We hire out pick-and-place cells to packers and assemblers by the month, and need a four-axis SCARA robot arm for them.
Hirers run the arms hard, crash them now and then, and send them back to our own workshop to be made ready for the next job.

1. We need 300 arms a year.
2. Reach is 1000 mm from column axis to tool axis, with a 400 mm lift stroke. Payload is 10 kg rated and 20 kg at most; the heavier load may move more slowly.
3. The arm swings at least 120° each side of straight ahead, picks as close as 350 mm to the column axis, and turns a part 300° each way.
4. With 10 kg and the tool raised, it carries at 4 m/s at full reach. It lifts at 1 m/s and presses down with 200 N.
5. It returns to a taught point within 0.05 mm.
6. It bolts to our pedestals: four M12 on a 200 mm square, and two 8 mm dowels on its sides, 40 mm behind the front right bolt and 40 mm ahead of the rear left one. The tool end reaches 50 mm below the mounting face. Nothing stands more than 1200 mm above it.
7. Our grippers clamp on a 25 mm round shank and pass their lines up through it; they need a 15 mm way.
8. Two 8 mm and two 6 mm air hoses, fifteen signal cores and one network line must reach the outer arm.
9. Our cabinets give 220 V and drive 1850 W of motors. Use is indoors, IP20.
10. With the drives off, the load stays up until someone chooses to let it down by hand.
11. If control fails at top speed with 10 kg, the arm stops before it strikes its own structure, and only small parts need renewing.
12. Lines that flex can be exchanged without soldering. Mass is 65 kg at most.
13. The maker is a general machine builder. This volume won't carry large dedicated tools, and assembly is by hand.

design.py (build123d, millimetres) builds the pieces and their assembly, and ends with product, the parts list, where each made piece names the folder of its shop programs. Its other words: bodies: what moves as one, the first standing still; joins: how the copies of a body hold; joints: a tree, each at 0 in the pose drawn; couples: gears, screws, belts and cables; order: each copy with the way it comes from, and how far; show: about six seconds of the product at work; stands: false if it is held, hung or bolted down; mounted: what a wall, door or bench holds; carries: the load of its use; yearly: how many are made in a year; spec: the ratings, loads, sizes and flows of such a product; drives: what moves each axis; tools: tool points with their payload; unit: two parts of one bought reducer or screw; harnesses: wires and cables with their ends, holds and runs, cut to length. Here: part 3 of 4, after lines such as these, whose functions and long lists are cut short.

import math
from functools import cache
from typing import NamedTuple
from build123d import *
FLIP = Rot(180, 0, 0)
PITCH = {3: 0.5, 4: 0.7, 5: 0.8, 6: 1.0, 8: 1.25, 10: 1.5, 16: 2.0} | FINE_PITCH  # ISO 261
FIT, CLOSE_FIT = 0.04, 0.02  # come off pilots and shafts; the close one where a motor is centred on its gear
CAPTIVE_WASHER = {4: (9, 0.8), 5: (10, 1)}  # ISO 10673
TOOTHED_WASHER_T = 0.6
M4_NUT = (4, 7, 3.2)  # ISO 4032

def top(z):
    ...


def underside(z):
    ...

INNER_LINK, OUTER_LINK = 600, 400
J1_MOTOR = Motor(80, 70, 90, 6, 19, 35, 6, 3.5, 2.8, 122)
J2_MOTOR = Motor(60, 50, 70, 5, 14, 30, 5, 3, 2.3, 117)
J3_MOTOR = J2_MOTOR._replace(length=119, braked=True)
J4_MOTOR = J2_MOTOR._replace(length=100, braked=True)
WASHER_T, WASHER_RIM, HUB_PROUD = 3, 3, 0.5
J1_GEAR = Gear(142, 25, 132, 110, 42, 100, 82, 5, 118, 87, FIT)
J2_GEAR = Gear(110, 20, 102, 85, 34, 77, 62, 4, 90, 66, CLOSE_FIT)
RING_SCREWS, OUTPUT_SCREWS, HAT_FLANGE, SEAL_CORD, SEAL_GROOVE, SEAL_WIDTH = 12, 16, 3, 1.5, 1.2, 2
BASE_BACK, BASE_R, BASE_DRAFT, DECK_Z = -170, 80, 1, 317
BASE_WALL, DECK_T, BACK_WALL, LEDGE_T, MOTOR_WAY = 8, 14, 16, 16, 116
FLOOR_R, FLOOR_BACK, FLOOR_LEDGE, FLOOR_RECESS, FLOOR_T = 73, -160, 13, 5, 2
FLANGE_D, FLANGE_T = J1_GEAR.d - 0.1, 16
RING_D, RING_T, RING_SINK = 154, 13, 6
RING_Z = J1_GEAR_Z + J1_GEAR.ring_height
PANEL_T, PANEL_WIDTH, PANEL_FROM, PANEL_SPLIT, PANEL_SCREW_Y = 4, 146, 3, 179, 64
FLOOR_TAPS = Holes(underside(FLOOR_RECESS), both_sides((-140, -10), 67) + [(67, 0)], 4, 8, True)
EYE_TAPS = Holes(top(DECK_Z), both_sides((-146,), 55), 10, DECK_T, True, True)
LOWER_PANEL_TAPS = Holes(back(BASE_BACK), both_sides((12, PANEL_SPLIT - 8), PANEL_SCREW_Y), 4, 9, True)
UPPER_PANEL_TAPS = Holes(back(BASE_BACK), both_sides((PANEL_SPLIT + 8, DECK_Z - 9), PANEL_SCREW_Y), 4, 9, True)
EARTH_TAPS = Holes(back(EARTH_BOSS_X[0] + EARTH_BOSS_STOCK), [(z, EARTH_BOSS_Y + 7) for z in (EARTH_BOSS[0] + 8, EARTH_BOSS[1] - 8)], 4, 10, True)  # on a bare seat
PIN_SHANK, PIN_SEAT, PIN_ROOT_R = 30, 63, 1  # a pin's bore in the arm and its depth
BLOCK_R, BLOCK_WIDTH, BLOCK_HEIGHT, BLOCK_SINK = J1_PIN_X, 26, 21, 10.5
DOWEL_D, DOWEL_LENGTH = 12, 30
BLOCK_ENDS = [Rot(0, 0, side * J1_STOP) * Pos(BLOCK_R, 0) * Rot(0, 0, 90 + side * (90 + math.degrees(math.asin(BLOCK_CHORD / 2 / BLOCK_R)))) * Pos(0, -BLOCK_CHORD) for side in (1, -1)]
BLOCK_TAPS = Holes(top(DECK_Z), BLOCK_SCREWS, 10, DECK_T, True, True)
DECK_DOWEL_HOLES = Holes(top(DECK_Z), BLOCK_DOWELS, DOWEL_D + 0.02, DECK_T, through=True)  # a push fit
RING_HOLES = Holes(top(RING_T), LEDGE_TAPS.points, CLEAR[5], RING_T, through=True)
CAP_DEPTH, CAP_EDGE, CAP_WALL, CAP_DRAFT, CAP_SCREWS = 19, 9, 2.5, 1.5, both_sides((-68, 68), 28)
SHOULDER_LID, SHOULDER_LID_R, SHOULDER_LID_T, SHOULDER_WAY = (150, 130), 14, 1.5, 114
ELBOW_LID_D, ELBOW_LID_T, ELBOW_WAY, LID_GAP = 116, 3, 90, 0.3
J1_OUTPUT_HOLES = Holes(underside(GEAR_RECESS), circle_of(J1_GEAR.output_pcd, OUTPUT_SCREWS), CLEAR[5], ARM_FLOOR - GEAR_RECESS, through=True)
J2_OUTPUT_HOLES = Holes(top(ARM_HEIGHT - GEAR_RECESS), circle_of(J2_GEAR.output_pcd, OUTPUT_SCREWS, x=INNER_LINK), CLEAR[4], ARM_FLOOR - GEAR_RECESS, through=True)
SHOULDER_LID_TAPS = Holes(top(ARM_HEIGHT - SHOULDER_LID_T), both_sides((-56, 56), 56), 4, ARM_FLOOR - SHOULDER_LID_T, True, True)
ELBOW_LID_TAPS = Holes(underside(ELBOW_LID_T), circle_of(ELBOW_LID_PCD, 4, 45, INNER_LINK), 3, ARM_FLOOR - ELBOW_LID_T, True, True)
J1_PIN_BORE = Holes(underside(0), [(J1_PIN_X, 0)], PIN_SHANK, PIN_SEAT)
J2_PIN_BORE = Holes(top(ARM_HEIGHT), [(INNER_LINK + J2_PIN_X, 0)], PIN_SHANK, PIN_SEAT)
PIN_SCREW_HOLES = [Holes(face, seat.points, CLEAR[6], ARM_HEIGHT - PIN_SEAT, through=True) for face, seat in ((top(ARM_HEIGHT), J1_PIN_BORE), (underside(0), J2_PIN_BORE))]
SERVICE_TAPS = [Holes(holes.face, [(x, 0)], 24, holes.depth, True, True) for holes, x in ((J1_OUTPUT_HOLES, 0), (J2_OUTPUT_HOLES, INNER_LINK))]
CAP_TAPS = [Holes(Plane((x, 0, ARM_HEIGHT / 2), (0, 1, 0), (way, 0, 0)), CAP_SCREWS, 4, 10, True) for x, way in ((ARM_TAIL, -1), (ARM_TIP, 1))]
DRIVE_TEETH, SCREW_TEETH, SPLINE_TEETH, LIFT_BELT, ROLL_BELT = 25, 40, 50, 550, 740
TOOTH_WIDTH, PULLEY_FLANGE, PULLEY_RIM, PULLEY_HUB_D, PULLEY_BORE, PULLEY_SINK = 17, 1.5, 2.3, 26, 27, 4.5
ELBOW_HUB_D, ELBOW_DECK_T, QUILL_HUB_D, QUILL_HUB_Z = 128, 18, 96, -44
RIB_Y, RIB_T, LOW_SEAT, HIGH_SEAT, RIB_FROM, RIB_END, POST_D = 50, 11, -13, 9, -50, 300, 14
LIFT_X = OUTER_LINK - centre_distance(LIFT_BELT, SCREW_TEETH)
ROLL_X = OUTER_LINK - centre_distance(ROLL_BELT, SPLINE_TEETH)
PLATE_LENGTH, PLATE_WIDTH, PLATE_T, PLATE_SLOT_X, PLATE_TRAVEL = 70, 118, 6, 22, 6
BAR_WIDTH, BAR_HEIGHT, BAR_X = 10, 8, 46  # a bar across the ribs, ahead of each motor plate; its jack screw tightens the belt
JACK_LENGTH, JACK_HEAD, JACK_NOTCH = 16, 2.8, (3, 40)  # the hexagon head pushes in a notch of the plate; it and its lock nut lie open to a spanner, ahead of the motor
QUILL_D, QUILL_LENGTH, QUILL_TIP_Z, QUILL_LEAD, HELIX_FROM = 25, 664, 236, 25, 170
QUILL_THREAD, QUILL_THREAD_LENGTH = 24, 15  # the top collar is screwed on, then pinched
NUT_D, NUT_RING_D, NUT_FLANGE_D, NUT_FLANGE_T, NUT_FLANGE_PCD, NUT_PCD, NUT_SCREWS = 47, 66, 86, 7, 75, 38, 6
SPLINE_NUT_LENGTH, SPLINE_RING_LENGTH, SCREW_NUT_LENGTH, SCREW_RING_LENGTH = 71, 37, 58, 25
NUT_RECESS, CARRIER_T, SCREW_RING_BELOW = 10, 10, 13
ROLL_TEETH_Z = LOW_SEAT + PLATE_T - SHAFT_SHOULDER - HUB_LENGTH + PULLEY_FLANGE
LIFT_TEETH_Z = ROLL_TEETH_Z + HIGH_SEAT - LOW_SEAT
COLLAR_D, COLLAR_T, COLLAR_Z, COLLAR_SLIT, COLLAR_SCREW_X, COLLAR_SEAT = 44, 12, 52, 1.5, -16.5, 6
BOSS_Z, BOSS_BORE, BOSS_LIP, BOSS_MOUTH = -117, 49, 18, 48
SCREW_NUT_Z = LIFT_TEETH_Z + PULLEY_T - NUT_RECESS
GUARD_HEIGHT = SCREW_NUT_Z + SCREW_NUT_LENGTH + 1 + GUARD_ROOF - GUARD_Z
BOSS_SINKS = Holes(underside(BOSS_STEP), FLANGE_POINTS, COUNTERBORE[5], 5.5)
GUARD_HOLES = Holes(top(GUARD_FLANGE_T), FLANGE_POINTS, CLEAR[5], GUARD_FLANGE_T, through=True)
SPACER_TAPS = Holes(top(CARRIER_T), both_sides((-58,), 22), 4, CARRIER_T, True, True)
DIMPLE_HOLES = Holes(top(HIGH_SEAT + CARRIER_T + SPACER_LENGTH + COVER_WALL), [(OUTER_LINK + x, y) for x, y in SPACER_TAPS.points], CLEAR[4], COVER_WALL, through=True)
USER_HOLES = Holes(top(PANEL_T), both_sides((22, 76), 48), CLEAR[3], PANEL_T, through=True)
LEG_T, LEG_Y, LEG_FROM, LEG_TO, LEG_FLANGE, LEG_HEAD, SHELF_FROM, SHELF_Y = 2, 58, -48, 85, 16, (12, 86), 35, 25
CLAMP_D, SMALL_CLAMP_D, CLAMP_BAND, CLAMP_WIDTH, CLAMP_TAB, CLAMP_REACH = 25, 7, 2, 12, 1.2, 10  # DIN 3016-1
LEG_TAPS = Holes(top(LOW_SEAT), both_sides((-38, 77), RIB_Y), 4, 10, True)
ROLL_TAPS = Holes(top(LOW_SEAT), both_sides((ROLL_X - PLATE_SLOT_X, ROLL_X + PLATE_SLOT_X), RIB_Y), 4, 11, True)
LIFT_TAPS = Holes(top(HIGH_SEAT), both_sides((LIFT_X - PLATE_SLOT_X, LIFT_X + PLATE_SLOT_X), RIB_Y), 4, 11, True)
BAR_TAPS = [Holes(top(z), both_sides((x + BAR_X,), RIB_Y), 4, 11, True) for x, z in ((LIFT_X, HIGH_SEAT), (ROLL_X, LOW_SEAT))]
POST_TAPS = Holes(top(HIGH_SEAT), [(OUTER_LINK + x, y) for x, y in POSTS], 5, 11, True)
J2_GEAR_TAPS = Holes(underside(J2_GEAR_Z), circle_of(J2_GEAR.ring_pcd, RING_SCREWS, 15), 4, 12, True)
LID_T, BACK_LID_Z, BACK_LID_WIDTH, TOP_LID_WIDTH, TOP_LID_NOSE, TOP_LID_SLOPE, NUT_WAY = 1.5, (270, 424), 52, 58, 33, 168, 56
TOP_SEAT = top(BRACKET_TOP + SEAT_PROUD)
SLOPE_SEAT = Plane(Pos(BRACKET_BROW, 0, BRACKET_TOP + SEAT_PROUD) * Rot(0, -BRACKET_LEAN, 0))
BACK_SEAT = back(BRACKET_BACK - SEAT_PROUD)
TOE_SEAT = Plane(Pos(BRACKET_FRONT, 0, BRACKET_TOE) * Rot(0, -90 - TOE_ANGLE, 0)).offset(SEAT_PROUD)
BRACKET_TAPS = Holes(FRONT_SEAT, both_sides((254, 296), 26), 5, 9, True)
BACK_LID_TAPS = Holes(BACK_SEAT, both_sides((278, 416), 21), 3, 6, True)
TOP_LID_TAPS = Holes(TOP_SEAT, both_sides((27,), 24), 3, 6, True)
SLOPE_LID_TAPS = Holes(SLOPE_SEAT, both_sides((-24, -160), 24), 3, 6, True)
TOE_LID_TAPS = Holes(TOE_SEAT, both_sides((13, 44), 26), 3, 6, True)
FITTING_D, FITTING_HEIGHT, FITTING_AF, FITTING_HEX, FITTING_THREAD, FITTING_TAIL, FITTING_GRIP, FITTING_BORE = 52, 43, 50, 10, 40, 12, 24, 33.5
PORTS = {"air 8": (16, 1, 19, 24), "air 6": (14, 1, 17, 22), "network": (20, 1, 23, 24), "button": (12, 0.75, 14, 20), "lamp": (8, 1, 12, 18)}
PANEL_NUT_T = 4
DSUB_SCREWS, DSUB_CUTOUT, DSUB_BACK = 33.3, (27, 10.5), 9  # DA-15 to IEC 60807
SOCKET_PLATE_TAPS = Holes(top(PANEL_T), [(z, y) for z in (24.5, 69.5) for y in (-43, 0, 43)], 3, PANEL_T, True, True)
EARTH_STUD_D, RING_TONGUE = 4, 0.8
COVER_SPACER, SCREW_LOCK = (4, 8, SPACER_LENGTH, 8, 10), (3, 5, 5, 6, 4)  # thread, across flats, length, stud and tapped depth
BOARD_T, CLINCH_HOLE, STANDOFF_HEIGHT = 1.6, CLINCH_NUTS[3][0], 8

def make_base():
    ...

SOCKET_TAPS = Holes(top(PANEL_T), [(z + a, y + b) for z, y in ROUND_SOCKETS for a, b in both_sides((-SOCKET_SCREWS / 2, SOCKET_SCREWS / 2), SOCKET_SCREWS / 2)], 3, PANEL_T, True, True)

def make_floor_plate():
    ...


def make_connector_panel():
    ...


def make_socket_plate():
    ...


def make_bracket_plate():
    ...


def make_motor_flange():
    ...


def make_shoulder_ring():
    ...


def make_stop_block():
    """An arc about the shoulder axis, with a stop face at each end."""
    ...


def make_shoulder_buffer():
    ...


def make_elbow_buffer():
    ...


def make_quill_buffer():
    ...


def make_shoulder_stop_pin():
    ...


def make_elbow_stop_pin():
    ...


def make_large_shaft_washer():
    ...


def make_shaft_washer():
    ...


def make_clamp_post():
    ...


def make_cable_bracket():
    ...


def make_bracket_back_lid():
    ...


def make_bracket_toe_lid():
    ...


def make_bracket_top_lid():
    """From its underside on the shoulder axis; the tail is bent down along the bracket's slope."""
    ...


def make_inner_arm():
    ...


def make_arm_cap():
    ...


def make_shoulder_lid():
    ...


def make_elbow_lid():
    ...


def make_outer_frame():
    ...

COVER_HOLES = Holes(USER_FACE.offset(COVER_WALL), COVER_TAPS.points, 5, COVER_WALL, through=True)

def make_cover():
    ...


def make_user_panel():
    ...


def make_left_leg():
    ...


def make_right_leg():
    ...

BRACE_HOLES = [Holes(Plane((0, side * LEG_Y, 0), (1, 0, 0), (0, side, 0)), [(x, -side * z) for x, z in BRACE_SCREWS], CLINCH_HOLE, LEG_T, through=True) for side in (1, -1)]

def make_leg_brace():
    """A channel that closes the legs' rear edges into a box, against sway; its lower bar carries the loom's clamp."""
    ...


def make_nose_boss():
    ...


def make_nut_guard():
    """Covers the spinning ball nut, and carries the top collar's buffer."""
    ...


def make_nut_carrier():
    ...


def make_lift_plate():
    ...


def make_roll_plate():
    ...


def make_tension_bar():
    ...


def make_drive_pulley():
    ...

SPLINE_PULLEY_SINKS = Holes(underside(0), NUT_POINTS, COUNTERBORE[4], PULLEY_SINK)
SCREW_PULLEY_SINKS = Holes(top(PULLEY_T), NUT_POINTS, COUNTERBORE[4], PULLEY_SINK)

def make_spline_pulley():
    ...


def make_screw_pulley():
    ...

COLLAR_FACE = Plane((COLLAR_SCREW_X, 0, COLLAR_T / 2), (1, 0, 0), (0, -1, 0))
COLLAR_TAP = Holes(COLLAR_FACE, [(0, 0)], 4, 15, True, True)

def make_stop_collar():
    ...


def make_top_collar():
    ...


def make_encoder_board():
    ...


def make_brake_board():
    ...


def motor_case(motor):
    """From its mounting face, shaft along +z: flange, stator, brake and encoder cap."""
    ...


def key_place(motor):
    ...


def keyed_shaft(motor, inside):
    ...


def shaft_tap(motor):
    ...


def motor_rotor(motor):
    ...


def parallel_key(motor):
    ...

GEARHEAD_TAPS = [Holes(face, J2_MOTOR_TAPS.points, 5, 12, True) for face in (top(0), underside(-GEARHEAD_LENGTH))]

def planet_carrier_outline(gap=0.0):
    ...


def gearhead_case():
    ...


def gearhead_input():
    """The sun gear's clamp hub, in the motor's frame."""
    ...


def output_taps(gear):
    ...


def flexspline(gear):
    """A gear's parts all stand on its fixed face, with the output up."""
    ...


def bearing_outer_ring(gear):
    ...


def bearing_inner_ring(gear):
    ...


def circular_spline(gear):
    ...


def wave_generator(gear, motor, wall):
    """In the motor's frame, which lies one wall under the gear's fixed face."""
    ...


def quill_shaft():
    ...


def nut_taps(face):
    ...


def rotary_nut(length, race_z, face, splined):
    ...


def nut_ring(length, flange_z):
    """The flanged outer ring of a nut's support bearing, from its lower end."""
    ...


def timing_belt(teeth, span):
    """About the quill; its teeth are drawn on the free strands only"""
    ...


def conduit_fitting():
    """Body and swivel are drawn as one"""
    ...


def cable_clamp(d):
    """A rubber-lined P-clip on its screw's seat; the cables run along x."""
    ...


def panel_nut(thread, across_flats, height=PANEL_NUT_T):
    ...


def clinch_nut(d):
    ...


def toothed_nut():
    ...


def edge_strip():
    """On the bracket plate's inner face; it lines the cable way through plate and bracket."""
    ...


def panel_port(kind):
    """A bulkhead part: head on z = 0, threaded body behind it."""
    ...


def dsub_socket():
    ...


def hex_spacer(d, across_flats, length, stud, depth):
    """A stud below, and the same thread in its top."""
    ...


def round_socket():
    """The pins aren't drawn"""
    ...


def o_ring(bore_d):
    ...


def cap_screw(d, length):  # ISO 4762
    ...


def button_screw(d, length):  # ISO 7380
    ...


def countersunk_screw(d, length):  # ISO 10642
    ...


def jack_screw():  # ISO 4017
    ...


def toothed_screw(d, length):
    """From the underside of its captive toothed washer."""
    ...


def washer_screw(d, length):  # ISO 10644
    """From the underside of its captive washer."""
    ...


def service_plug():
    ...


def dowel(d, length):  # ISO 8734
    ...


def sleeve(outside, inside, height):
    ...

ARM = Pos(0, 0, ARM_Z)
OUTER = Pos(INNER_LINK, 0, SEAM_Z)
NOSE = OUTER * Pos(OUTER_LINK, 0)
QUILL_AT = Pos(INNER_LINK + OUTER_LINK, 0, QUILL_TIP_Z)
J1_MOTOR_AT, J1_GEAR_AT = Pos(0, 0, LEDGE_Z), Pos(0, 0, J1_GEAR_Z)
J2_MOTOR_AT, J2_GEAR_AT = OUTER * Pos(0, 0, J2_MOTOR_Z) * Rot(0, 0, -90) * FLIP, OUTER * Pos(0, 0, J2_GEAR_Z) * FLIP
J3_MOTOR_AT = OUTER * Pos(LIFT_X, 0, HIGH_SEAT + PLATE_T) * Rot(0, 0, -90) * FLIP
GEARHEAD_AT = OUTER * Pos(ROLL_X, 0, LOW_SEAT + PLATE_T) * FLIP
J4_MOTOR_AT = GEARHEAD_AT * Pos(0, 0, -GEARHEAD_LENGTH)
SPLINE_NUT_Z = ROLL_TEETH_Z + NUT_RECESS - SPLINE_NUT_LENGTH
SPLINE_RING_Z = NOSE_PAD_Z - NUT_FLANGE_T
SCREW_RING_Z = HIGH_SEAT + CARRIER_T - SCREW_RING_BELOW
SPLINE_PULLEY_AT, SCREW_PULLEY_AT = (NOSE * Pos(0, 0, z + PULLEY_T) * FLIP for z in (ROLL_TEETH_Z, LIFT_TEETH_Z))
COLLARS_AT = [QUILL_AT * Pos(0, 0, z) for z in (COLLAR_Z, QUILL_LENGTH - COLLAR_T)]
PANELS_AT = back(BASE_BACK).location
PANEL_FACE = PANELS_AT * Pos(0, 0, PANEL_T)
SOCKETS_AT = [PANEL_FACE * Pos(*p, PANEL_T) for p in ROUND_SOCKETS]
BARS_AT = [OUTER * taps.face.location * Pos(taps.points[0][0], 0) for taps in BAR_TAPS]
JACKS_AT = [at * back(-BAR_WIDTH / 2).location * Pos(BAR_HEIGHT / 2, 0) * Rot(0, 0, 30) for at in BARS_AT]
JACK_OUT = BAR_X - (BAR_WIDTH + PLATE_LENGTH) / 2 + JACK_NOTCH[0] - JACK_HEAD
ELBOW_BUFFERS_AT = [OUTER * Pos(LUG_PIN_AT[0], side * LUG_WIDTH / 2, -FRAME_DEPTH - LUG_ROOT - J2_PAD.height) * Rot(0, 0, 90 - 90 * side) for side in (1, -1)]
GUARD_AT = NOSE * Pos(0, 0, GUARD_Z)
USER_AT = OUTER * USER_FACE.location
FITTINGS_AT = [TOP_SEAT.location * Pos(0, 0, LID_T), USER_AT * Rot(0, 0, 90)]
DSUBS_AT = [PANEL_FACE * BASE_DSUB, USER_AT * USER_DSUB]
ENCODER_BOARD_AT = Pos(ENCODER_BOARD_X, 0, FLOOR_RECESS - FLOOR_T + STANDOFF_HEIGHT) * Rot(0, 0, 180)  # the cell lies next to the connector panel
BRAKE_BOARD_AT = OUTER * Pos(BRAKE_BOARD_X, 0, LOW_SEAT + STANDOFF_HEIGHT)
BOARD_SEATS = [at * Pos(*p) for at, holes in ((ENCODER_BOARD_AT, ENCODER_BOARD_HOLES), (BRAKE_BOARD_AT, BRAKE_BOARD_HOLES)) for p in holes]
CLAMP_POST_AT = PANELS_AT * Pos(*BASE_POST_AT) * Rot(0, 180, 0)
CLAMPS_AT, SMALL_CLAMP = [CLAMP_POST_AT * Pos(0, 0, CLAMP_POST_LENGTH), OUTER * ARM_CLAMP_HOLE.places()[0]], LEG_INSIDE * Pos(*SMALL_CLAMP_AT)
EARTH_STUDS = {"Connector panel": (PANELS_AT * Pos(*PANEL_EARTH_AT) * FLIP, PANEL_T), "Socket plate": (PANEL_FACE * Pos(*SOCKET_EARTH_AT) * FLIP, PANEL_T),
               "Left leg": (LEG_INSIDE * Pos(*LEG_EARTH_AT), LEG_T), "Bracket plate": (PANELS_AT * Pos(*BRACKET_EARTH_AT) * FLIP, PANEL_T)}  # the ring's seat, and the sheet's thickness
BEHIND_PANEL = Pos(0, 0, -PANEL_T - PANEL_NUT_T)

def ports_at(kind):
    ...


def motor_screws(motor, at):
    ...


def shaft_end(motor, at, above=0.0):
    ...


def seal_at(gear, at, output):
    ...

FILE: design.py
if __name__ == "__main__":
    arm_cap, drive_pulley, small_washer, tension_bar = make_arm_cap(), make_drive_pulley(), make_shaft_washer(), make_tension_bar()
    shoulder_buffer, quill_buffer, cover_spacer, screw_lock = make_shoulder_buffer(), make_quill_buffer(), hex_spacer(*COVER_SPACER), hex_spacer(*SCREW_LOCK)
    small_key, fitting, locknut, dsub, socket = parallel_key(J2_MOTOR), conduit_fitting(), panel_nut(FITTING_THREAD, 46, 5), dsub_socket(), round_socket()
    elbow_buffer, clamp, leg_nut, earth_nut, plain_nut = make_elbow_buffer(), cable_clamp(CLAMP_D), clinch_nut(3), toothed_nut(), panel_nut(*M4_NUT)
    port = {kind: panel_port(kind) for kind in PORTS}
    port_nut = {kind: panel_nut(thread, across_flats) for kind, (thread, _, across_flats, _) in PORTS.items()}
    assembly = Compound(children=[
        Location() * make_base(),  # Base-1
        Pos(0, 0, FLOOR_RECESS - FLOOR_T) * make_floor_plate(),  # Floor plate-1
        *[at * button_screw(4, 8) for at in FLOOR_TAPS.places(FLOOR_T)],  # Floor screw
        *[at * cap_screw(10, 16) for at in EYE_TAPS.places()],  # Eye plug screw
        Pos(0, 0, DECK_Z) * make_stop_block(),  # Stop block-1
        *[at * cap_screw(10, 25) for at in BLOCK_TAPS.places(BLOCK_HEIGHT - BLOCK_SINK)],  # Stop block screw
        *[at * dowel(DOWEL_D, DOWEL_LENGTH) for at in DECK_DOWEL_HOLES.places(1 - DECK_T)],  # Stop block dowel
        *[Pos(0, 0, DECK_Z) * end * shoulder_buffer for end in BLOCK_ENDS],  # Shoulder buffer
        J1_MOTOR_AT * make_motor_flange(),  # Motor flange-1
        J1_MOTOR_AT * Pos(0, 0, SEAL_GROOVE / 2) * o_ring(J1_MOTOR.pilot),  # J1 motor seal-1
        J1_MOTOR_AT * motor_case(J1_MOTOR),  # J1 motor-1
        J1_MOTOR_AT * motor_rotor(J1_MOTOR),  # J1 rotor-1
        *[at * cap_screw(6, 16) for at in motor_screws(J1_MOTOR, J1_MOTOR_AT)],  # J1 motor screw
        J1_MOTOR_AT * key_place(J1_MOTOR) * parallel_key(J1_MOTOR),  # Large key-1
        J1_MOTOR_AT * wave_generator(J1_GEAR, J1_MOTOR, FLANGE_T),  # J1 wave generator-1
        shaft_end(J1_MOTOR, J1_MOTOR_AT) * make_large_shaft_washer(),  # Large shaft washer-1
        shaft_end(J1_MOTOR, J1_MOTOR_AT, WASHER_T) * cap_screw(6, 16),  # Large shaft screw-1
        seal_at(J1_GEAR, J1_GEAR_AT, False) * o_ring(J1_GEAR.fixed_seal),  # J1 flange seal-1
        J1_GEAR_AT * flexspline(J1_GEAR),  # J1 flexspline-1
        J1_GEAR_AT * bearing_outer_ring(J1_GEAR),  # J1 bearing outer ring-1
        J1_GEAR_AT * bearing_inner_ring(J1_GEAR),  # J1 bearing inner ring-1
        J1_GEAR_AT * circular_spline(J1_GEAR),  # J1 circular spline-1
        seal_at(J1_GEAR, J1_GEAR_AT, True) * o_ring(J1_GEAR.output_seal),  # J1 output seal-1
        Pos(0, 0, RING_Z) * make_shoulder_ring(),  # Shoulder ring-1

        *[Pos(0, 0, RING_Z) * at * cap_screw(5, 60) for at in RING_HOLES.places(-RING_SINK)],  # J1 ring screw
        ARM * make_inner_arm(),  # Inner arm-1
        *[ARM * at * FLIP * cap_screw(5, 35) for at in J1_OUTPUT_HOLES.places(-J1_OUTPUT_HOLES.depth)],  # J1 output screw
        *[ARM * at * FLIP * cap_screw(4, 35) for at in J2_OUTPUT_HOLES.places(-J2_OUTPUT_HOLES.depth)],  # J2 output screw
        ARM * SHOULDER_LID_TAPS.face.location * make_shoulder_lid(),  # Shoulder lid-1
        *[ARM * at * button_screw(4, 8) for at in SHOULDER_LID_TAPS.places(SHOULDER_LID_T)],  # Shoulder lid screw
        ARM * Pos(INNER_LINK, 0, ELBOW_LID_T) * FLIP * make_elbow_lid(),  # Elbow lid-1
        *[ARM * at * countersunk_screw(3, 10) for at in ELBOW_LID_TAPS.places(ELBOW_LID_T - FIT)],  # Elbow lid screw
        *[ARM * taps.face.location * arm_cap for taps in CAP_TAPS],  # Arm cap
        *[ARM * at * cap_screw(4, 10) for taps in CAP_TAPS for at in taps.places(CAP_WALL)],  # Arm cap screw
        *[ARM * taps.places(-taps.depth)[0] * FLIP * service_plug() for taps in SERVICE_TAPS],  # Service plug
        ARM * J1_PIN_BORE.places(-PIN_SEAT)[0] * make_shoulder_stop_pin(),  # Shoulder stop pin-1
        ARM * PIN_SCREW_HOLES[0].places(-2 * FIT)[0] * countersunk_screw(6, 16),  # Shoulder pin screw-1
        ARM * J2_PIN_BORE.places(-PIN_SEAT)[0] * make_elbow_stop_pin(),  # Elbow stop pin-1
        ARM * PIN_SCREW_HOLES[1].places(-2 * FIT)[0] * countersunk_screw(6, 16),  # Elbow pin screw-1
        OUTER * make_outer_frame(),  # Outer frame-1
        *[at * elbow_buffer for at in ELBOW_BUFFERS_AT],  # Elbow buffer
        J2_MOTOR_AT * Pos(0, 0, SEAL_GROOVE / 2) * o_ring(J2_MOTOR.pilot),  # J2 motor seal-1
        J2_MOTOR_AT * motor_case(J2_MOTOR),  # J2 motor-1
        J2_MOTOR_AT * motor_rotor(J2_MOTOR),  # J2 rotor-1
        J2_MOTOR_AT * wave_generator(J2_GEAR, J2_MOTOR, ELBOW_DECK_T),  # J2 wave generator-1
        seal_at(J2_GEAR, J2_GEAR_AT, False) * o_ring(J2_GEAR.fixed_seal),  # J2 flange seal-1
        J2_GEAR_AT * flexspline(J2_GEAR),  # J2 flexspline-1
        J2_GEAR_AT * bearing_outer_ring(J2_GEAR),  # J2 bearing outer ring-1
        J2_GEAR_AT * bearing_inner_ring(J2_GEAR),  # J2 bearing inner ring-1
        J2_GEAR_AT * circular_spline(J2_GEAR),  # J2 circular spline-1
        seal_at(J2_GEAR, J2_GEAR_AT, True) * o_ring(J2_GEAR.output_seal),  # J2 output seal-1
        *[OUTER * at * cap_screw(4, 30) for at in J2_GEAR_TAPS.places(J2_GEAR.ring_height)],  # J2 ring screw
        OUTER * Pos(LIFT_X, 0, HIGH_SEAT) * make_lift_plate(),  # Lift plate-1
        J3_MOTOR_AT * motor_case(J3_MOTOR),  # J3 motor-1
        J3_MOTOR_AT * motor_rotor(J3_MOTOR),  # J3 rotor-1
        OUTER * Pos(ROLL_X, 0, LOW_SEAT) * make_roll_plate(),  # Roll plate-1
        GEARHEAD_AT * gearhead_case(),  # Gearhead case-1
        GEARHEAD_AT * keyed_shaft(J4_MOTOR, planet_carrier_outline()),  # Gearhead output-1
        J4_MOTOR_AT * gearhead_input(),  # Gearhead input-1
        *[GEARHEAD_AT * at * cap_screw(5, 16) for at in GEARHEAD_TAPS[0].places(PLATE_T)],  # Gearhead screw
        J4_MOTOR_AT * motor_case(J4_MOTOR),  # J4 motor-1
        J4_MOTOR_AT * motor_rotor(J4_MOTOR),  # J4 rotor-1
        *[at * cap_screw(5, 16) for motor in (J2_MOTOR_AT, J3_MOTOR_AT, J4_MOTOR_AT) for at in motor_screws(J2_MOTOR, motor)],  # Motor screw
        *[at * key_place(J2_MOTOR) * small_key for at in (J2_MOTOR_AT, J3_MOTOR_AT, GEARHEAD_AT, J4_MOTOR_AT)],  # Key
        *[shaft_end(J2_MOTOR, at) * small_washer for at in (J2_MOTOR_AT, J3_MOTOR_AT, GEARHEAD_AT)],  # Shaft washer
        *[shaft_end(J2_MOTOR, at, WASHER_T) * cap_screw(5, 16) for at in (J2_MOTOR_AT, J3_MOTOR_AT, GEARHEAD_AT)],  # Shaft screw
        *[shaft_end(J2_MOTOR, at) * FLIP * drive_pulley for at in (J3_MOTOR_AT, GEARHEAD_AT)],  # Drive pulley
        *[OUTER * at * washer_screw(4, 16) for taps in (LIFT_TAPS, ROLL_TAPS) for at in taps.places(PLATE_T)],  # Plate screw
        *[at * tension_bar for at in BARS_AT],  # Tension bar
        *[OUTER * at * cap_screw(4, 16) for taps in BAR_TAPS for at in taps.places(BAR_HEIGHT)],  # Tension bar screw
        *[at * Pos(0, 0, JACK_OUT) * jack_screw() for at in JACKS_AT],  # Jack screw
        *[at * plain_nut for at in JACKS_AT],  # Jack nut
        NOSE * Pos(0, 0, LIFT_TEETH_Z + 1) * timing_belt(SCREW_TEETH, OUTER_LINK - LIFT_X),  # Lift belt-1
        NOSE * Pos(0, 0, ROLL_TEETH_Z + 1) * timing_belt(SPLINE_TEETH, OUTER_LINK - ROLL_X),  # Roll belt-1
        NOSE * Pos(0, 0, SPLINE_RING_Z) * nut_ring(SPLINE_RING_LENGTH, 0),  # Spline nut bearing ring-1
        NOSE * Pos(0, 0, SPLINE_NUT_Z) * rotary_nut(SPLINE_NUT_LENGTH, SPLINE_RING_Z + SPLINE_RING_LENGTH / 2 - SPLINE_NUT_Z, top(SPLINE_NUT_LENGTH), True),  # Spline nut-1
        NOSE * Pos(0, 0, BOSS_Z) * make_nose_boss(),  # Nose boss-1
        *[NOSE * Pos(0, 0, BOSS_Z) * at * cap_screw(5, 25) for at in BOSS_SINKS.places(-BOSS_SINKS.depth)],  # Nose boss screw
        SPLINE_PULLEY_AT * make_spline_pulley(),  # Spline pulley-1
        *[SPLINE_PULLEY_AT * at * cap_screw(4, 12) for at in SPLINE_PULLEY_SINKS.places(-PULLEY_SINK)],  # Roll pulley screw
        NOSE * Pos(0, 0, HIGH_SEAT) * make_nut_carrier(),  # Nut carrier-1
        *[OUTER * at * washer_screw(5, 20) for at in POST_TAPS.places(CARRIER_T)],  # Carrier screw
        NOSE * Pos(0, 0, SCREW_RING_Z) * nut_ring(SCREW_RING_LENGTH, SCREW_RING_BELOW),  # Ball nut bearing ring-1
        GUARD_AT * make_nut_guard(),  # Nut guard-1
        *[GUARD_AT * at * cap_screw(5, 30) for at in GUARD_HOLES.places()],  # Bearing ring screw
        *[at * quill_buffer for at in (NOSE * Pos(0, 0, BOSS_Z), GUARD_AT * Pos(0, 0, GUARD_HEIGHT))],  # Quill buffer
        *[NOSE * Pos(0, 0, HIGH_SEAT) * at * cover_spacer for at in SPACER_TAPS.places()],  # Cover spacer
        NOSE * Pos(0, 0, SCREW_NUT_Z) * rotary_nut(SCREW_NUT_LENGTH, SCREW_RING_Z + SCREW_RING_LENGTH / 2 - SCREW_NUT_Z, underside(0), False),  # Ball nut-1
        SCREW_PULLEY_AT * make_screw_pulley(),  # Screw pulley-1
        *[SCREW_PULLEY_AT * at * cap_screw(4, 12) for at in SCREW_PULLEY_SINKS.places(-PULLEY_SINK)],  # Lift pulley screw
        QUILL_AT * quill_shaft(),  # Quill shaft-1
        COLLARS_AT[0] * make_stop_collar(),  # Stop collar-1
        COLLARS_AT[1] * make_top_collar(),  # Top collar-1
        *[at * COLLAR_FACE.offset(COLLAR_SEAT).location * cap_screw(4, 16) for at in COLLARS_AT],  # Collar screw
        OUTER * make_left_leg(),  # Left leg-1
        OUTER * make_right_leg(),  # Right leg-1
        *[USER_AT * Pos(*p, -PANEL_T - LEG_T) * FLIP * leg_nut for p in USER_HOLES.points],  # Clinch nut
        OUTER * make_leg_brace(),  # Leg brace-1
        *[OUTER * at * FLIP * leg_nut for holes in BRACE_HOLES for at in holes.places(-LEG_T)],  # Brace nut
        *[OUTER * at * button_screw(3, 8) for holes in BRACE_HOLES for at in holes.places(LEG_T)],  # Brace screw
        *[OUTER * at * cap_screw(4, 10) for at in LEG_TAPS.places(LEG_T)],  # Leg screw
        CLAMP_POST_AT * make_clamp_post(),  # Clamp post-1
        CLAMP_POST_AT * Pos(0, 0, -PANEL_T) * FLIP * button_screw(4, 10),  # Clamp post screw-1
        CLAMPS_AT[1] * Pos(0, 0, -LEG_T) * FLIP * clinch_nut(4),  # Clamp clinch nut-1
        *[at * clamp for at in CLAMPS_AT],  # Cable clamp
        SMALL_CLAMP * cable_clamp(SMALL_CLAMP_D),  # Small cable clamp-1
        *[at * Pos(0, 0, CLAMP_TAB) * button_screw(4, 8) for at in (*CLAMPS_AT, SMALL_CLAMP)],  # Clamp screw
        SMALL_CLAMP * Pos(0, 0, -LEG_T) * FLIP * panel_nut(*M4_NUT),  # Clamp nut-1
        USER_AT * Pos(0, 0, -PANEL_T) * make_user_panel(),  # User panel-1
        *[USER_AT * at * countersunk_screw(3, 8) for at in USER_HOLES.places(-PANEL_T - FIT)],  # User panel screw
        OUTER * make_cover(),  # Cover-1
        *[OUTER * at * button_screw(4, 8) for holes in (COVER_HOLES, DIMPLE_HOLES) for at in holes.places()],  # Cover screw
        PANELS_AT * make_connector_panel(),  # Connector panel-1
        PANELS_AT * make_bracket_plate(),  # Bracket plate-1
        *[at * button_screw(4, 10) for taps in (LOWER_PANEL_TAPS, UPPER_PANEL_TAPS) for at in taps.places(PANEL_T)],  # Panel screw
        Location() * make_cable_bracket(),  # Cable bracket-1
        *[at * toothed_screw(5, 12) for at in BRACKET_TAPS.places(PANEL_T)],  # Bracket screw
        PANELS_AT * edge_strip(),  # Edge strip-1
        BACK_SEAT.location * make_bracket_back_lid(),  # Bracket back lid-1
        TOE_SEAT.location * make_bracket_toe_lid(),  # Bracket toe lid-1
        TOP_SEAT.location * make_bracket_top_lid(),  # Bracket top lid-1
        *[at * button_screw(3, 6) for taps in (BACK_LID_TAPS, TOP_LID_TAPS, SLOPE_LID_TAPS, TOE_LID_TAPS) for at in taps.places(LID_T)],  # Bracket lid screw
        *[at * fitting for at in FITTINGS_AT],  # Conduit fitting
        *[at * Pos(0, 0, -sheet - 5) * locknut for at, sheet in zip(FITTINGS_AT, (LID_T, PANEL_T))],  # Conduit locknut
        PANEL_FACE * make_socket_plate(),  # Socket plate-1
        *[PANEL_FACE * at * button_screw(3, 8) for at in SOCKET_PLATE_TAPS.places()],  # Socket plate screw
        SOCKETS_AT[0] * socket,  # Power socket-1
        SOCKETS_AT[1] * socket,  # Signal socket-1
        *[PANEL_FACE * at * button_screw(3, 6) for at in SOCKET_TAPS.places(3)],  # Socket screw
        *[at * dsub for at in DSUBS_AT],  # User socket
        *[at * Pos(side * DSUB_SCREWS / 2, 0, 1) * screw_lock for at in DSUBS_AT for side in (1, -1)],  # User socket screw
        *[at * port["air 8"] for at in ports_at("air 8")],  # Large air union
        *[at * BEHIND_PANEL * port_nut["air 8"] for at in ports_at("air 8")],  # Large air union nut
        *[at * port["air 6"] for at in ports_at("air 6")],  # Small air union
        *[at * BEHIND_PANEL * port_nut["air 6"] for at in ports_at("air 6")],  # Small air union nut
        *[at * port["network"] for at in ports_at("network")],  # Network coupler
        *[at * BEHIND_PANEL * port_nut["network"] for at in ports_at("network")],  # Network coupler nut
        ports_at("button")[0] * port["button"],  # Brake button-1
        ports_at("button")[0] * BEHIND_PANEL * port_nut["button"],  # Brake button nut-1
        ports_at("lamp")[0] * port["lamp"],  # Status lamp-1
        ports_at("lamp")[0] * BEHIND_PANEL * port_nut["lamp"],  # Status lamp nut-1
        *[at * Pos(0, 0, -sheet) * sleeve(EARTH_STUD_D, 0, 12) for at, sheet in EARTH_STUDS.values()],  # Earth stud
        *[at * Pos(0, 0, RING_TONGUE) * earth_nut for at, _ in EARTH_STUDS.values()],  # Earth nut
        *[at * toothed_screw(4, 10) for at in EARTH_TAPS.places(RING_TONGUE)],  # Earth screw
        ENCODER_BOARD_AT * make_encoder_board(),  # Encoder board-1
        BRAKE_BOARD_AT * make_brake_board(),  # Brake board-1
        *[at * Pos(0, 0, -STANDOFF_HEIGHT) * sleeve(CLINCH_HOLE, 3, STANDOFF_HEIGHT) for at in BOARD_SEATS],  # Standoff
        *[at * Pos(0, 0, BOARD_T) * button_screw(3, 6) for at in BOARD_SEATS],  # Board screw
    ])


# ---------------------------------------------------------------- product

def spot(at, x=0.0, y=0.0, z=0.0):
    return [round(v, 3) for v in (at * Pos(x, y, z)).position]


def way(at, x=0.0, y=0.0, z=0.0):
    return [round(v, 5) for v in (at * Pos(x, y, z)).position - at.position]


def copies(name, last, first=1):
    return [f"{name}-{k}" for k in range(first, last + 1)]


def one_each(*names):
    return [f"{name}-1" for name in names]


def thread(d, pitch, z0, z1, male=False):
    return {"male": male, "d": d, "pitch": pitch, "from": [0, 0, z0], "to": [0, 0, z1]}


def tapped(*sets):
    return [{"male": False, "d": h.d, "pitch": PITCH[h.d], "from": spot(at), "to": spot(at, z=-h.depth)} for h in sets for at in h.places()]


def put(names, direction=None, travel=30):
    names = [names] if isinstance(names, str) else names
    return {"put": names} | ({"from": direction, "travel": travel} if direction else {})


ABOVE, BELOW, REAR, FRONT, LEFT, RIGHT = [0, 0, 1], [0, 0, -1], [-1, 0, 0], [1, 0, 0], [0, 1, 0], [0, -1, 0]
PANEL_UP, PANEL_DOWN = way(USER_AT, z=1), way(USER_AT, z=-1)
WHITE, BLUE, ALLOY, SHEET, PLATE, BAR = "#f2f2f2 paint", "#1f3c96 paint", "aluminium 6061-T6", "steel DC01", "mild steel S235", "free-cutting steel 11SMnPb30"

MADE = {
    "Base": ("cast iron", WHITE), "Floor plate": (SHEET, "zinc steel"), "Connector panel": (PLATE, WHITE), "Bracket plate": (PLATE, WHITE),
    "Motor flange": (ALLOY, "aluminium"), "Shoulder ring": (ALLOY, WHITE), "Stop block": (PLATE, "zinc steel"),
    "Shoulder stop pin": ("alloy steel 42CrMo4", "zinc steel"), "Elbow stop pin": ("alloy steel 42CrMo4", "zinc steel"), "Large shaft washer": (BAR, "blackened steel"), "Shaft washer": (BAR, "blackened steel"),
    "Cable bracket": ("aluminium A356", WHITE), "Bracket back lid": (SHEET, WHITE), "Bracket top lid": (SHEET, WHITE), "Clamp post": (ALLOY, "aluminium"),
    "Inner arm": (ALLOY, WHITE), "Arm cap": ("ABS", "#1f3c96 plastic"), "Shoulder lid": (SHEET, WHITE), "Elbow lid": ("aluminium 5052-H32", WHITE),
    "Outer frame": ("aluminium A356", BLUE), "Cover": ("ABS", "#f6f6f6 plastic"), "Nose boss": (ALLOY, BLUE), "Nut carrier": (ALLOY, "aluminium"),
    "Lift plate": (PLATE, "zinc steel"), "Roll plate": (PLATE, "zinc steel"),
    "Drive pulley": (ALLOY, "aluminium"), "Spline pulley": (ALLOY, "aluminium"), "Screw pulley": (ALLOY, "aluminium"), "Stop collar": ("stainless steel 303", "stainless steel"),
    "User panel": (PLATE, WHITE), "Left leg": (PLATE, "zinc steel"), "Right leg": (PLATE, "zinc steel"), "Encoder board": ("FR4", "green plastic"), "Brake board": ("FR4", "green plastic"),
    "Top collar": ("stainless steel 303", "stainless steel"), "Nut guard": ("aluminium 7075-T6", "aluminium"), "Tension bar": ("steel C45", "zinc steel"), "Leg brace": (PLATE, "zinc steel"),
    "Socket plate": (PLATE, "zinc steel"), "Bracket toe lid": (SHEET, WHITE), "Shoulder buffer": ("PA6", "#9a9a9a plastic"), "Elbow buffer": ("aluminium 5052-H32", BLUE), "Quill buffer": ("TPU", "#26282b plastic"),
}
# Cap screws are of class 12.9, zinc flake coated; those on gears, shafts, pulleys, motor plates and stops are set with threadlocker, which has no join here
STANDARD = {
    "Floor screw": "ISO7380 M4x8", "Eye plug screw": "ISO4762 M10x16", "Stop block screw": "ISO4762 M10x25", "J1 motor screw": "ISO4762 M6x16", "Large shaft screw": "ISO4762 M6x16",
    "J1 ring screw": "ISO4762 M5x60", "J1 output screw": "ISO4762 M5x35", "J2 ring screw": "ISO4762 M4x30", "J2 output screw": "ISO4762 M4x35",
    "Shoulder lid screw": "ISO7380 M4x8", "Elbow lid screw": "ISO10642 M3x10", "Arm cap screw": "ISO4762 M4x10", "Shoulder pin screw": "ISO10642 M6x16", "Elbow pin screw": "ISO10642 M6x16",
    "Gearhead screw": "ISO4762 M5x16", "Motor screw": "ISO4762 M5x16", "Shaft screw": "ISO4762 M5x16", "Tension bar screw": "ISO4762 M4x16", "Jack screw": f"ISO4017 M4x{JACK_LENGTH}", "Jack nut": "ISO4032 M4",
    "Nose boss screw": "ISO4762 M5x25", "Roll pulley screw": "ISO4762 M4x12", "Lift pulley screw": "ISO4762 M4x12", "Brace screw": "ISO7380 M3x8", "Brace nut": "CLINCH M3",
    "Bearing ring screw": "ISO4762 M5x30", "Collar screw": "ISO4762 M4x16", "Leg screw": "ISO4762 M4x10", "Clamp post screw": "ISO7380 M4x10", "Clamp screw": "ISO7380 M4x8", "Clamp nut": "ISO4032 M4",
    "User panel screw": "ISO10642 M3x8", "Cover screw": "ISO7380 M4x8", "Panel screw": "ISO7380 M4x10", "Bracket lid screw": "ISO7380 M3x6",
    "Socket screw": "ISO7380 M3x6", "Socket plate screw": "ISO7380 M3x8", "Board screw": "ISO7380 M3x6", "Standoff": "STANDOFF M3x8", "Earth stud": "STUD M4x12", "Clinch nut": "CLINCH M3", "Clamp clinch nut": "CLINCH M4",
    "J1 motor seal": f"ORING {J1_MOTOR.pilot}x{SEAL_CORD}", "J2 motor seal": f"ORING {J2_MOTOR.pilot}x{SEAL_CORD}",
    **{f"{axis} {face} seal": f"ORING {d}x{SEAL_CORD}" for axis, gear in (("J1", J1_GEAR), ("J2", J2_GEAR)) for face, d in (("flange", gear.fixed_seal), ("output", gear.output_seal))},
}
PORT_PARTS = {
    "air 8": ("Large air union", "push-in bulkhead union for 8 mm hose, M16x1", "nickel", 30), "air 6": ("Small air union", "push-in bulkhead union for 6 mm hose, M14x1", "nickel", 22),
    "network": ("Network coupler", "RJ45 Cat6 panel coupler, M20x1", "nickel", 25), "button": ("Brake button", "momentary push button 12 mm, 24 V 2 A", "nickel", 12),
    "lamp": ("Status lamp", "LED indicator 8 mm, 24 V 0.4 W", "#e8a020 plastic", 4),
}


def servo_pieces(axis, motor, watts, torque, grams, brake=None):
    name = f"AC servo motor {watts} W 220 V, {torque} N m, 6000 rpm at most, {motor.flange} flange, shaft seal, multi-turn absolute encoder" + (f", 24 V holding brake of {brake} N m" if motor.braked else "")
    return {f"{axis} motor": {"bought": name, "finish": "#26282b paint", "material": ALLOY, "grams": round(0.8 * grams)},
            f"{axis} rotor": {"bought": name, "finish": "steel", "material": "steel C45", "grams": round(0.2 * grams), "threads": tapped(shaft_tap(motor))}}


def steel_part(name, grams, *taps):
    return {"bought": name, "finish": "steel", "material": "bearing steel 100Cr6", "grams": grams} | ({"threads": tapped(*taps)} if taps else {})


def gear_pieces(axis, gear, size, ratio, grams):
    name = f"strain wave reducer SHG-{size}-{ratio}-2SO with crossed roller bearing"  # the Oldham coupling in its wave generator's hub isn't drawn
    return {f"{axis} flexspline": steel_part(name, round(0.09 * grams)), f"{axis} bearing outer ring": steel_part(name, round(0.34 * grams)),
            f"{axis} bearing inner ring": steel_part(name, round(0.22 * grams), output_taps(gear)),
            f"{axis} circular spline": steel_part(name, round(0.17 * grams)), f"{axis} wave generator": steel_part(name, round(0.18 * grams))}


def screw_part(name, *threads):
    return {"bought": name, "finish": "zinc steel", "material": "bolt steel 23MnB4", "threads": list(threads)}


def spacer_part(name, d, _, length, stud, depth):
    return screw_part(f"{name} M{d}x{length}, male and female", thread(d, PITCH[d], 0, -stud, True), thread(d, PITCH[d], length, length - depth))


GEARHEAD, QUILL_UNIT = "planetary gearbox, 60 flange, 10:1, 14 N m", "ball screw spline BNS2525 with two rotary nuts, caged spline balls, hollow shaft 664 long with a threaded end"
UNITS = {
    **servo_pieces("J1", J1_MOTOR, 750, 2.39, 2500), **servo_pieces("J2", J2_MOTOR, 500, 1.59, 1500),
    **servo_pieces("J3", J3_MOTOR, 400, 1.27, 1500, brake=1.5), **servo_pieces("J4", J4_MOTOR, 200, 0.64, 1150, brake=0.64),
    **gear_pieces("J1", J1_GEAR, 32, 80, 2950), **gear_pieces("J2", J2_GEAR, 25, 50, 1350),
    "Gearhead case": steel_part(GEARHEAD, 600, *GEARHEAD_TAPS), "Gearhead output": steel_part(GEARHEAD, 220, shaft_tap(J4_MOTOR)), "Gearhead input": steel_part(GEARHEAD, 80),
    "Quill shaft": steel_part(QUILL_UNIT, 1150) | {"threads": [thread(QUILL_THREAD, PITCH[QUILL_THREAD], QUILL_LENGTH - QUILL_THREAD_LENGTH, QUILL_LENGTH, True)]},
    "Spline nut": steel_part(QUILL_UNIT, 620, nut_taps(top(SPLINE_NUT_LENGTH))), "Spline nut bearing ring": steel_part(QUILL_UNIT, 560),
    "Ball nut": steel_part(QUILL_UNIT, 520, nut_taps(underside(0))), "Ball nut bearing ring": steel_part(QUILL_UNIT, 420),
    **{name: screw_part(f"socket cap screw M{d}x{length} with captive washer, ISO 10644", thread(d, PITCH[d], 0, CAPTIVE_WASHER[d][1] - length, True)) for name, d, length in (("Plate screw", 4, 16), ("Carrier screw", 5, 20))},
    **{name: screw_part(f"socket cap screw M{d}x{length} with captive toothed washer", thread(d, PITCH[d], 0, TOOTHED_WASHER_T - length, True)) for name, d, length in (("Earth screw", 4, 10), ("Bracket screw", 5, 12))},
    "Edge strip": {"bought": "edge protection strip, U section for 8 to 9 mm, cut 175 long", "finish": "black rubber", "material": "rubber EPDM"},
    "Service plug": screw_part("hexagon socket screw plug M24x1.5 with captive NBR seal", thread(24, PITCH[24], 0, -SERVICE_TAPS[0].depth, True)),
    "Cover spacer": spacer_part("hexagon spacer", *COVER_SPACER), "User socket screw": spacer_part("jack post", *SCREW_LOCK),
    "Stop block dowel": {"bought": f"hardened dowel pin ISO 8734 A {DOWEL_D}x{DOWEL_LENGTH}", "finish": "steel", "material": "bearing steel 100Cr6"},
    "Large key": {"bought": "parallel key DIN 6885 A 6x6x20", "finish": "steel", "material": "steel C45"},
    "Key": {"bought": "parallel key DIN 6885 A 5x5x20", "finish": "steel", "material": "steel C45"},
    "Lift belt": {"bought": f"timing belt HTD {LIFT_BELT}-5M-15", "finish": "black rubber", "material": "rubber CR", "grams": 32},
    "Roll belt": {"bought": f"timing belt HTD {ROLL_BELT}-5M-15, high-torque grade for a working pull of 500 N", "finish": "black rubber", "material": "rubber CR", "grams": 43},
    "Conduit fitting": {"bought": "swivel conduit fitting M40x1.5 for conduit of size 40", "finish": "#ececec plastic", "material": "PA6", "grams": 55, "threads": [thread(FITTING_THREAD, 1.5, 0, -FITTING_TAIL, True)]},
    **{name: {"bought": f"rubber-lined P-clip DIN 3016-1 {d}x{CLAMP_WIDTH}", "finish": "zinc steel", "material": SHEET, "grams": d // 2} for name, d in (("Cable clamp", CLAMP_D), ("Small cable clamp", SMALL_CLAMP_D))},
    "Conduit locknut": {"bought": "locknut M40x1.5", "finish": "nickel", "material": "brass C360", "grams": 24, "threads": [thread(FITTING_THREAD, 1.5, 0, 5)]},
    "Earth nut": {"bought": "lock nut M4 with captive toothed washer", "finish": "zinc steel", "material": "steel C45", "threads": [thread(4, PITCH[4], 0.6, 3.8)]},
    "Power socket": {"bought": "round flange socket size 28, 26 crimp pins, the earth pins leading, potted leads, 500 V 10 A, key A", "finish": "nickel", "material": "zinc", "grams": 60},
    "Signal socket": {"bought": "round flange socket size 28, 17 crimp pins, potted lead, 5 A, key B", "finish": "nickel", "material": "zinc", "grams": 55},
    "User socket": {"bought": "D-sub 15 panel socket with crimped leads", "finish": "nickel", "material": SHEET, "grams": 10},
    **{name: {"bought": text, "finish": finish, "material": "brass C360", "grams": grams, "threads": [thread(*PORTS[kind][:2], 0, -PORTS[kind][3], True)]} for kind, (name, text, finish, grams) in PORT_PARTS.items()},

    **{f"{name} nut": {"bought": "panel nut M{}x{}".format(*PORTS[kind][:2]), "finish": "nickel", "material": "brass C360", "threads": [thread(*PORTS[kind][:2], 0, PANEL_NUT_T)]} for kind, (name, *_) in PORT_PARTS.items()},
}

PLANNED_THREADS = {"Stop collar": tapped(COLLAR_TAP), "Top collar": [*tapped(COLLAR_TAP), thread(QUILL_THREAD, PITCH[QUILL_THREAD], 0, COLLAR_T)]}
BONDED = {"Shoulder buffer-1": "Stop block-1", "Shoulder buffer-2": "Stop block-1", "Elbow buffer-1": "Outer frame-1", "Elbow buffer-2": "Outer frame-1", "Quill buffer-1": "Nose boss-1", "Quill buffer-2": "Nut guard-1"}
CLINCHED = {"Standoff": ["Floor plate"] * 4 + ["Left leg", "Right leg"] * 2, "Clinch nut": ["Left leg", "Right leg"] * 2, "Brace nut": ["Leg brace"] * 4, "Clamp clinch nut": ["Leg brace"], "Earth stud": list(EARTH_STUDS)}

BODIES = {
    "base": ["Base-1"],
    "inner arm": [*one_each("Inner arm", "J1 bearing inner ring", "J1 circular spline", "J1 output seal", "J2 bearing inner ring", "J2 circular spline", "J2 output seal", "Shoulder lid", "Elbow lid",
                            "Shoulder stop pin", "Shoulder pin screw", "Elbow stop pin", "Elbow pin screw"), *copies("Service plug", 2),
                  *copies("J1 output screw", OUTPUT_SCREWS), *copies("J2 output screw", OUTPUT_SCREWS), *copies("Shoulder lid screw", 4), *copies("Elbow lid screw", 4), *copies("Arm cap", 2), *copies("Arm cap screw", 8)],
    "outer arm": [*one_each("Outer frame", "Cover", "J2 motor", "J2 flange seal", "J2 flexspline", "J2 bearing outer ring", "Lift plate", "Roll plate", "J3 motor", "J4 motor", "Gearhead case",
                            "Lift belt", "Roll belt", "Spline nut bearing ring", "Ball nut bearing ring", "Nose boss", "Nut carrier", "Left leg", "Right leg", "Small cable clamp", "Clamp nut", "User panel",
                            "Brake button", "Brake button nut", "Status lamp", "Status lamp nut", "Brake board", "Nut guard", "Leg brace"),
                  *copies("Quill buffer", 2), *copies("Cover spacer", 2), *copies("Tension bar", 2), *copies("Tension bar screw", 4), *copies("Jack screw", 2), *copies("Jack nut", 2), *copies("Brace nut", 4), *copies("Brace screw", 4),
                  *copies("J2 ring screw", RING_SCREWS), *copies("Motor screw", 12), *copies("Gearhead screw", 4), *copies("Plate screw", 8), *copies("Nose boss screw", NUT_SCREWS),
                  *copies("Carrier screw", 3), *copies("Bearing ring screw", NUT_SCREWS), *copies("Leg screw", 4), *copies("User panel screw", 4),
                  *copies("Elbow buffer", 2), "Clamp clinch nut-1", "Cable clamp-2", *copies("Clamp screw", 3, 2), *copies("Clinch nut", 4), "Earth stud-3", "Earth nut-3", "J2 motor seal-1",
                  *copies("Cover screw", 6), "Conduit fitting-2", "Conduit locknut-2", "User socket-2", *copies("User socket screw", 4, 3), "Network coupler-2", "Network coupler nut-2",
                  *[f"{size} air union{part}-{k}" for size in ("Large", "Small") for part in ("", " nut") for k in (3, 4)], *copies("Standoff", 8, 5), *copies("Board screw", 8, 5)],
    "spline nut": [*one_each("Spline nut", "Spline pulley"), *copies("Roll pulley screw", NUT_SCREWS)],
    "quill": [*one_each("Quill shaft", "Stop collar", "Top collar"), *copies("Collar screw", 2)],
    "ball nut": [*one_each("Ball nut", "Screw pulley"), *copies("Lift pulley screw", NUT_SCREWS)],
    "J1 rotor": one_each("J1 rotor", "Large key", "J1 wave generator", "Large shaft washer", "Large shaft screw"),
    "J2 rotor": one_each("J2 rotor", "Key", "J2 wave generator", "Shaft washer", "Shaft screw"),
    "J3 rotor": ["J3 rotor-1", "Key-2", "Drive pulley-1", "Shaft washer-2", "Shaft screw-2"],
    "gearhead output": ["Gearhead output-1", "Key-3", "Drive pulley-2", "Shaft washer-3", "Shaft screw-3"],
    "J4 rotor": ["J4 rotor-1", "Key-4", "Gearhead input-1"],
}


def hinge(name, on, moves, at, swing=None):
    return {"name": name, "type": "hinge", "on": on, "moves": moves, "at": spot(at), "axis": ABOVE} | ({"range": [-swing, swing]} if swing else {})


def gear_unit(axis):
    return [f"{axis} {part}-1" for part in ("flexspline", "bearing outer ring", "bearing inner ring", "circular spline", "wave generator")]


def panel_parts(numbers, single, outside, inside, more=()):
    parts = [(f"{size} air union", k) for size in ("Large", "Small") for k in numbers] + [("Network coupler", single), *[(name, 1) for name in more]]
    return [put([f"{name}-{k}" for name, k in parts] + [f"User socket-{single}"], outside), put([f"{name} nut-{k}" for name, k in parts], inside),
            put([f"User socket screw-{k}" for k in numbers], outside)]


def tensioner(k):
    return [{"group": f"tensioner {k}", "steps": [put(f"Jack screw-{k}"), put(f"Jack nut-{k}", FRONT), put(f"Tension bar-{k}", FRONT)]},
            put(f"@tensioner {k}", ABOVE, 60), put(copies("Tension bar screw", 2 * k, 2 * k - 1), ABOVE)]


ORDER = [
    put("Base-1"),
    {"group": "shoulder motor", "steps": [put("Motor flange-1"), put("J1 motor seal-1", BELOW), put(one_each("J1 motor", "J1 rotor"), BELOW, 50), put(copies("J1 motor screw", 4), BELOW, 140), {"put": ["Large key-1"], "path": [[10, 0, 0], [0, 0, 40]]}]},
    put("@shoulder motor", ABOVE, 170), put("J1 flange seal-1", ABOVE, 40), put(gear_unit("J1"), ABOVE, 50), put("Large shaft washer-1", ABOVE), put("Large shaft screw-1", ABOVE, 40),
    put("Shoulder ring-1", ABOVE), put(copies("J1 ring screw", RING_SCREWS), ABOVE, 70), put("J1 output seal-1", ABOVE),
    {"group": "shoulder stop", "steps": [put("Stop block-1"), put(copies("Stop block dowel", 2), BELOW), *[put(f"Shoulder buffer-{k + 1}", way(end, y=1)) for k, end in enumerate(BLOCK_ENDS)]]},
    put("@shoulder stop", ABOVE, 40), put(copies("Stop block screw", 2) + copies("Eye plug screw", 2), ABOVE, 40),
    {"group": "inner arm", "steps": [put("Inner arm-1"), put("Shoulder stop pin-1", BELOW, 70), put("Shoulder pin screw-1", ABOVE), put("Elbow stop pin-1", ABOVE, 70), put("Elbow pin screw-1", BELOW)]},
    put("@inner arm", ABOVE), put(copies("J1 output screw", OUTPUT_SCREWS), ABOVE, 100), put("Service plug-1", ABOVE, 80),
    {"group": "elbow", "steps": [
        put("Outer frame-1"), put("Elbow buffer-1", LEFT), put("Elbow buffer-2", RIGHT),
        {"group": "elbow motor", "steps": [put(one_each("J2 motor", "J2 rotor")), put("Key-1", way(J2_MOTOR_AT, x=1), 40)]},
        put("J2 motor seal-1", ABOVE, 50), put("@elbow motor", ABOVE, 80), put(copies("Motor screw", 4), ABOVE, 130), put("J2 flange seal-1", BELOW, 40), put(gear_unit("J2"), BELOW, 50),
        put(copies("J2 ring screw", RING_SCREWS), BELOW, 50), put("Shaft washer-1", BELOW), put("Shaft screw-1", BELOW, 40), put("J2 output seal-1", BELOW)]},
    put("@elbow", ABOVE), put(copies("J2 output screw", OUTPUT_SCREWS), BELOW, 100), put("Service plug-2", BELOW, 80),
    put("Shoulder lid-1", ABOVE), put(copies("Shoulder lid screw", 4), ABOVE), put("Elbow lid-1", BELOW), put(copies("Elbow lid screw", 4), BELOW),
    put("Arm cap-1", REAR), put(copies("Arm cap screw", 4), REAR), put("Arm cap-2", FRONT), put(copies("Arm cap screw", 8, 5), FRONT),
    put(one_each("Spline nut bearing ring", "Spline nut"), BELOW, 50), put("Nose boss-1", BELOW, 40), put(copies("Nose boss screw", NUT_SCREWS), BELOW, 65), put("Quill buffer-1", BELOW),
    {"group": "left leg", "steps": [put("Left leg-1"), put(["Standoff-5", "Standoff-7", "Clinch nut-1", "Clinch nut-3"], BELOW, 10), put("Earth stud-3", LEFT)]},
    {"group": "right leg", "steps": [put("Right leg-1"), put(["Standoff-6", "Standoff-8", "Clinch nut-2", "Clinch nut-4"], BELOW, 10)]},
    put("@left leg", ABOVE), put("@right leg", ABOVE), put(copies("Leg screw", 4), ABOVE), put("Brake board-1", ABOVE), put(copies("Board screw", 8, 5), ABOVE),
    {"group": "brace", "steps": [put("Leg brace-1"), put(copies("Brace nut", 2), RIGHT), put(copies("Brace nut", 4, 3), LEFT), put("Clamp clinch nut-1", FRONT)]},
    put("@brace", ABOVE, 190), put(copies("Brace screw", 2), LEFT), put(copies("Brace screw", 4, 3), RIGHT),
    # Each endless belt hangs slack on its drive pulley before the nut's pulley and the shaft go through it; the jack screws then push the plates back to tighten them
    {"group": "roll drive", "steps": [
        put(one_each("Gearhead case", "Gearhead output", "Gearhead input")), put("Key-3", FRONT, 40),
        {"group": "roll motor", "steps": [put(one_each("J4 motor", "J4 rotor")), put("Key-4", FRONT, 40)]},
        put("@roll motor", ABOVE, 40), put(copies("Motor screw", 12, 9), ABOVE, 115), put("Roll plate-1", BELOW, 40), put(copies("Gearhead screw", 4), BELOW, 45),
        {"group": "roll belt", "steps": [put("Drive pulley-2"), put("Roll belt-1", ABOVE)]},
        put("@roll belt", BELOW), put("Shaft washer-3", BELOW), put("Shaft screw-3", BELOW)]},
    put("@roll drive", ABOVE, 60), put("Spline pulley-1", ABOVE, 50), put(copies("Roll pulley screw", NUT_SCREWS), ABOVE, 55),
    *tensioner(2), put(copies("Plate screw", 8, 5), ABOVE),
    {"group": "lift drive", "steps": [
        put(one_each("J3 motor", "J3 rotor")), put("Key-2", way(J3_MOTOR_AT, x=1), 40), put("Lift plate-1", BELOW, 40), put(copies("Motor screw", 8, 5), ABOVE, 135),
        {"group": "lift belt", "steps": [put("Drive pulley-1"), put("Lift belt-1", ABOVE)]},
        put("@lift belt", BELOW), put("Shaft washer-2", BELOW), put("Shaft screw-2", BELOW)]},
    # The ball nut never leaves its shaft. The spline nut's balls are caged, and the chamfered tool end enters it from above.
    {"group": "quill", "steps": [
        put(one_each("Quill shaft", "Ball nut", "Ball nut bearing ring")), put("Nut carrier-1", BELOW, 290), put("Nut guard-1", ABOVE, 400), put(copies("Bearing ring screw", NUT_SCREWS), ABOVE, 60),
        put("Screw pulley-1", BELOW, 270), put(copies("Lift pulley screw", NUT_SCREWS), BELOW), put("Quill buffer-2", ABOVE, 370), put(copies("Cover spacer", 2), ABOVE),
        put("Top collar-1", ABOVE), put("Collar screw-2", RIGHT, 40)]},
    put("@lift drive", ABOVE, 40), *tensioner(1), put("@quill", ABOVE, 300), put(copies("Carrier screw", 3), ABOVE), put(copies("Plate screw", 4), ABOVE),
    put("Stop collar-1", BELOW, 70), put("Collar screw-1", RIGHT, 40),
    {"group": "bracket", "steps": [put("Bracket plate-1"), put("Earth stud-4", REAR), put("Cable bracket-1", REAR), put(copies("Bracket screw", 4), FRONT), put("Edge strip-1", FRONT), put("Earth nut-4", FRONT)]},
    put("@bracket", REAR, 90), put(copies("Panel screw", 8, 5), REAR),
    {"group": "floor", "steps": [put("Floor plate-1"), put(copies("Standoff", 4), BELOW), put("Encoder board-1", ABOVE), put(copies("Board screw", 4), ABOVE)]},
    put("@floor", BELOW, 40), put(copies("Floor screw", 5), BELOW),
    # The arm's loom comes from the bench in its conduit, on the user panel. Its base end stays free until the cover has been threaded over it and lowered.
    {"group": "user panel", "steps": [put("User panel-1"), put("Conduit fitting-2", PANEL_UP), put("Conduit locknut-2", PANEL_DOWN), *panel_parts((3, 4), 2, PANEL_UP, PANEL_DOWN, ("Brake button", "Status lamp"))]},
    put("@user panel", PANEL_UP), put(copies("User panel screw", 4), PANEL_UP),
    put("Cable clamp-2", REAR), put("Clamp screw-2", REAR), {"put": ["Small cable clamp-1"], "path": [[0, -2, 0], [-50, 0, 20], [0, -140, 0]]},
    put("Clamp screw-3", RIGHT, 140), put("Clamp nut-1", LEFT), {"put": ["Earth nut-3"], "path": [[0, -15, 0], [-56, 0, 54], [0, -140, 0]]},
    {"put": ["Cover-1"], "path": [[0, 0, 8], way(USER_AT, z=20), [0, 0, 400]]}, put(copies("Cover screw", 6, 5), ABOVE), put(copies("Cover screw", 4), PANEL_UP),
    # The free end is then led down the open bracket, clamped in the base and plugged in.
    {"group": "top lid", "steps": [put("Bracket top lid-1"), put("Conduit fitting-1", ABOVE), put("Conduit locknut-1", BELOW)]},
    put("@top lid", ABOVE), put(copies("Bracket lid screw", 6, 5), ABOVE), put(copies("Bracket lid screw", 10, 7), way(SLOPE_SEAT.location, z=1)),
    {"group": "base clamp", "steps": [put("Clamp post-1"), put("Cable clamp-1", FRONT), put("Clamp screw-1", FRONT)]},
    {"put": ["@base clamp"], "path": [[5, 0, 0], [0, 0, -70], [-100, 0, 0]]}, put("Clamp post screw-1", REAR),
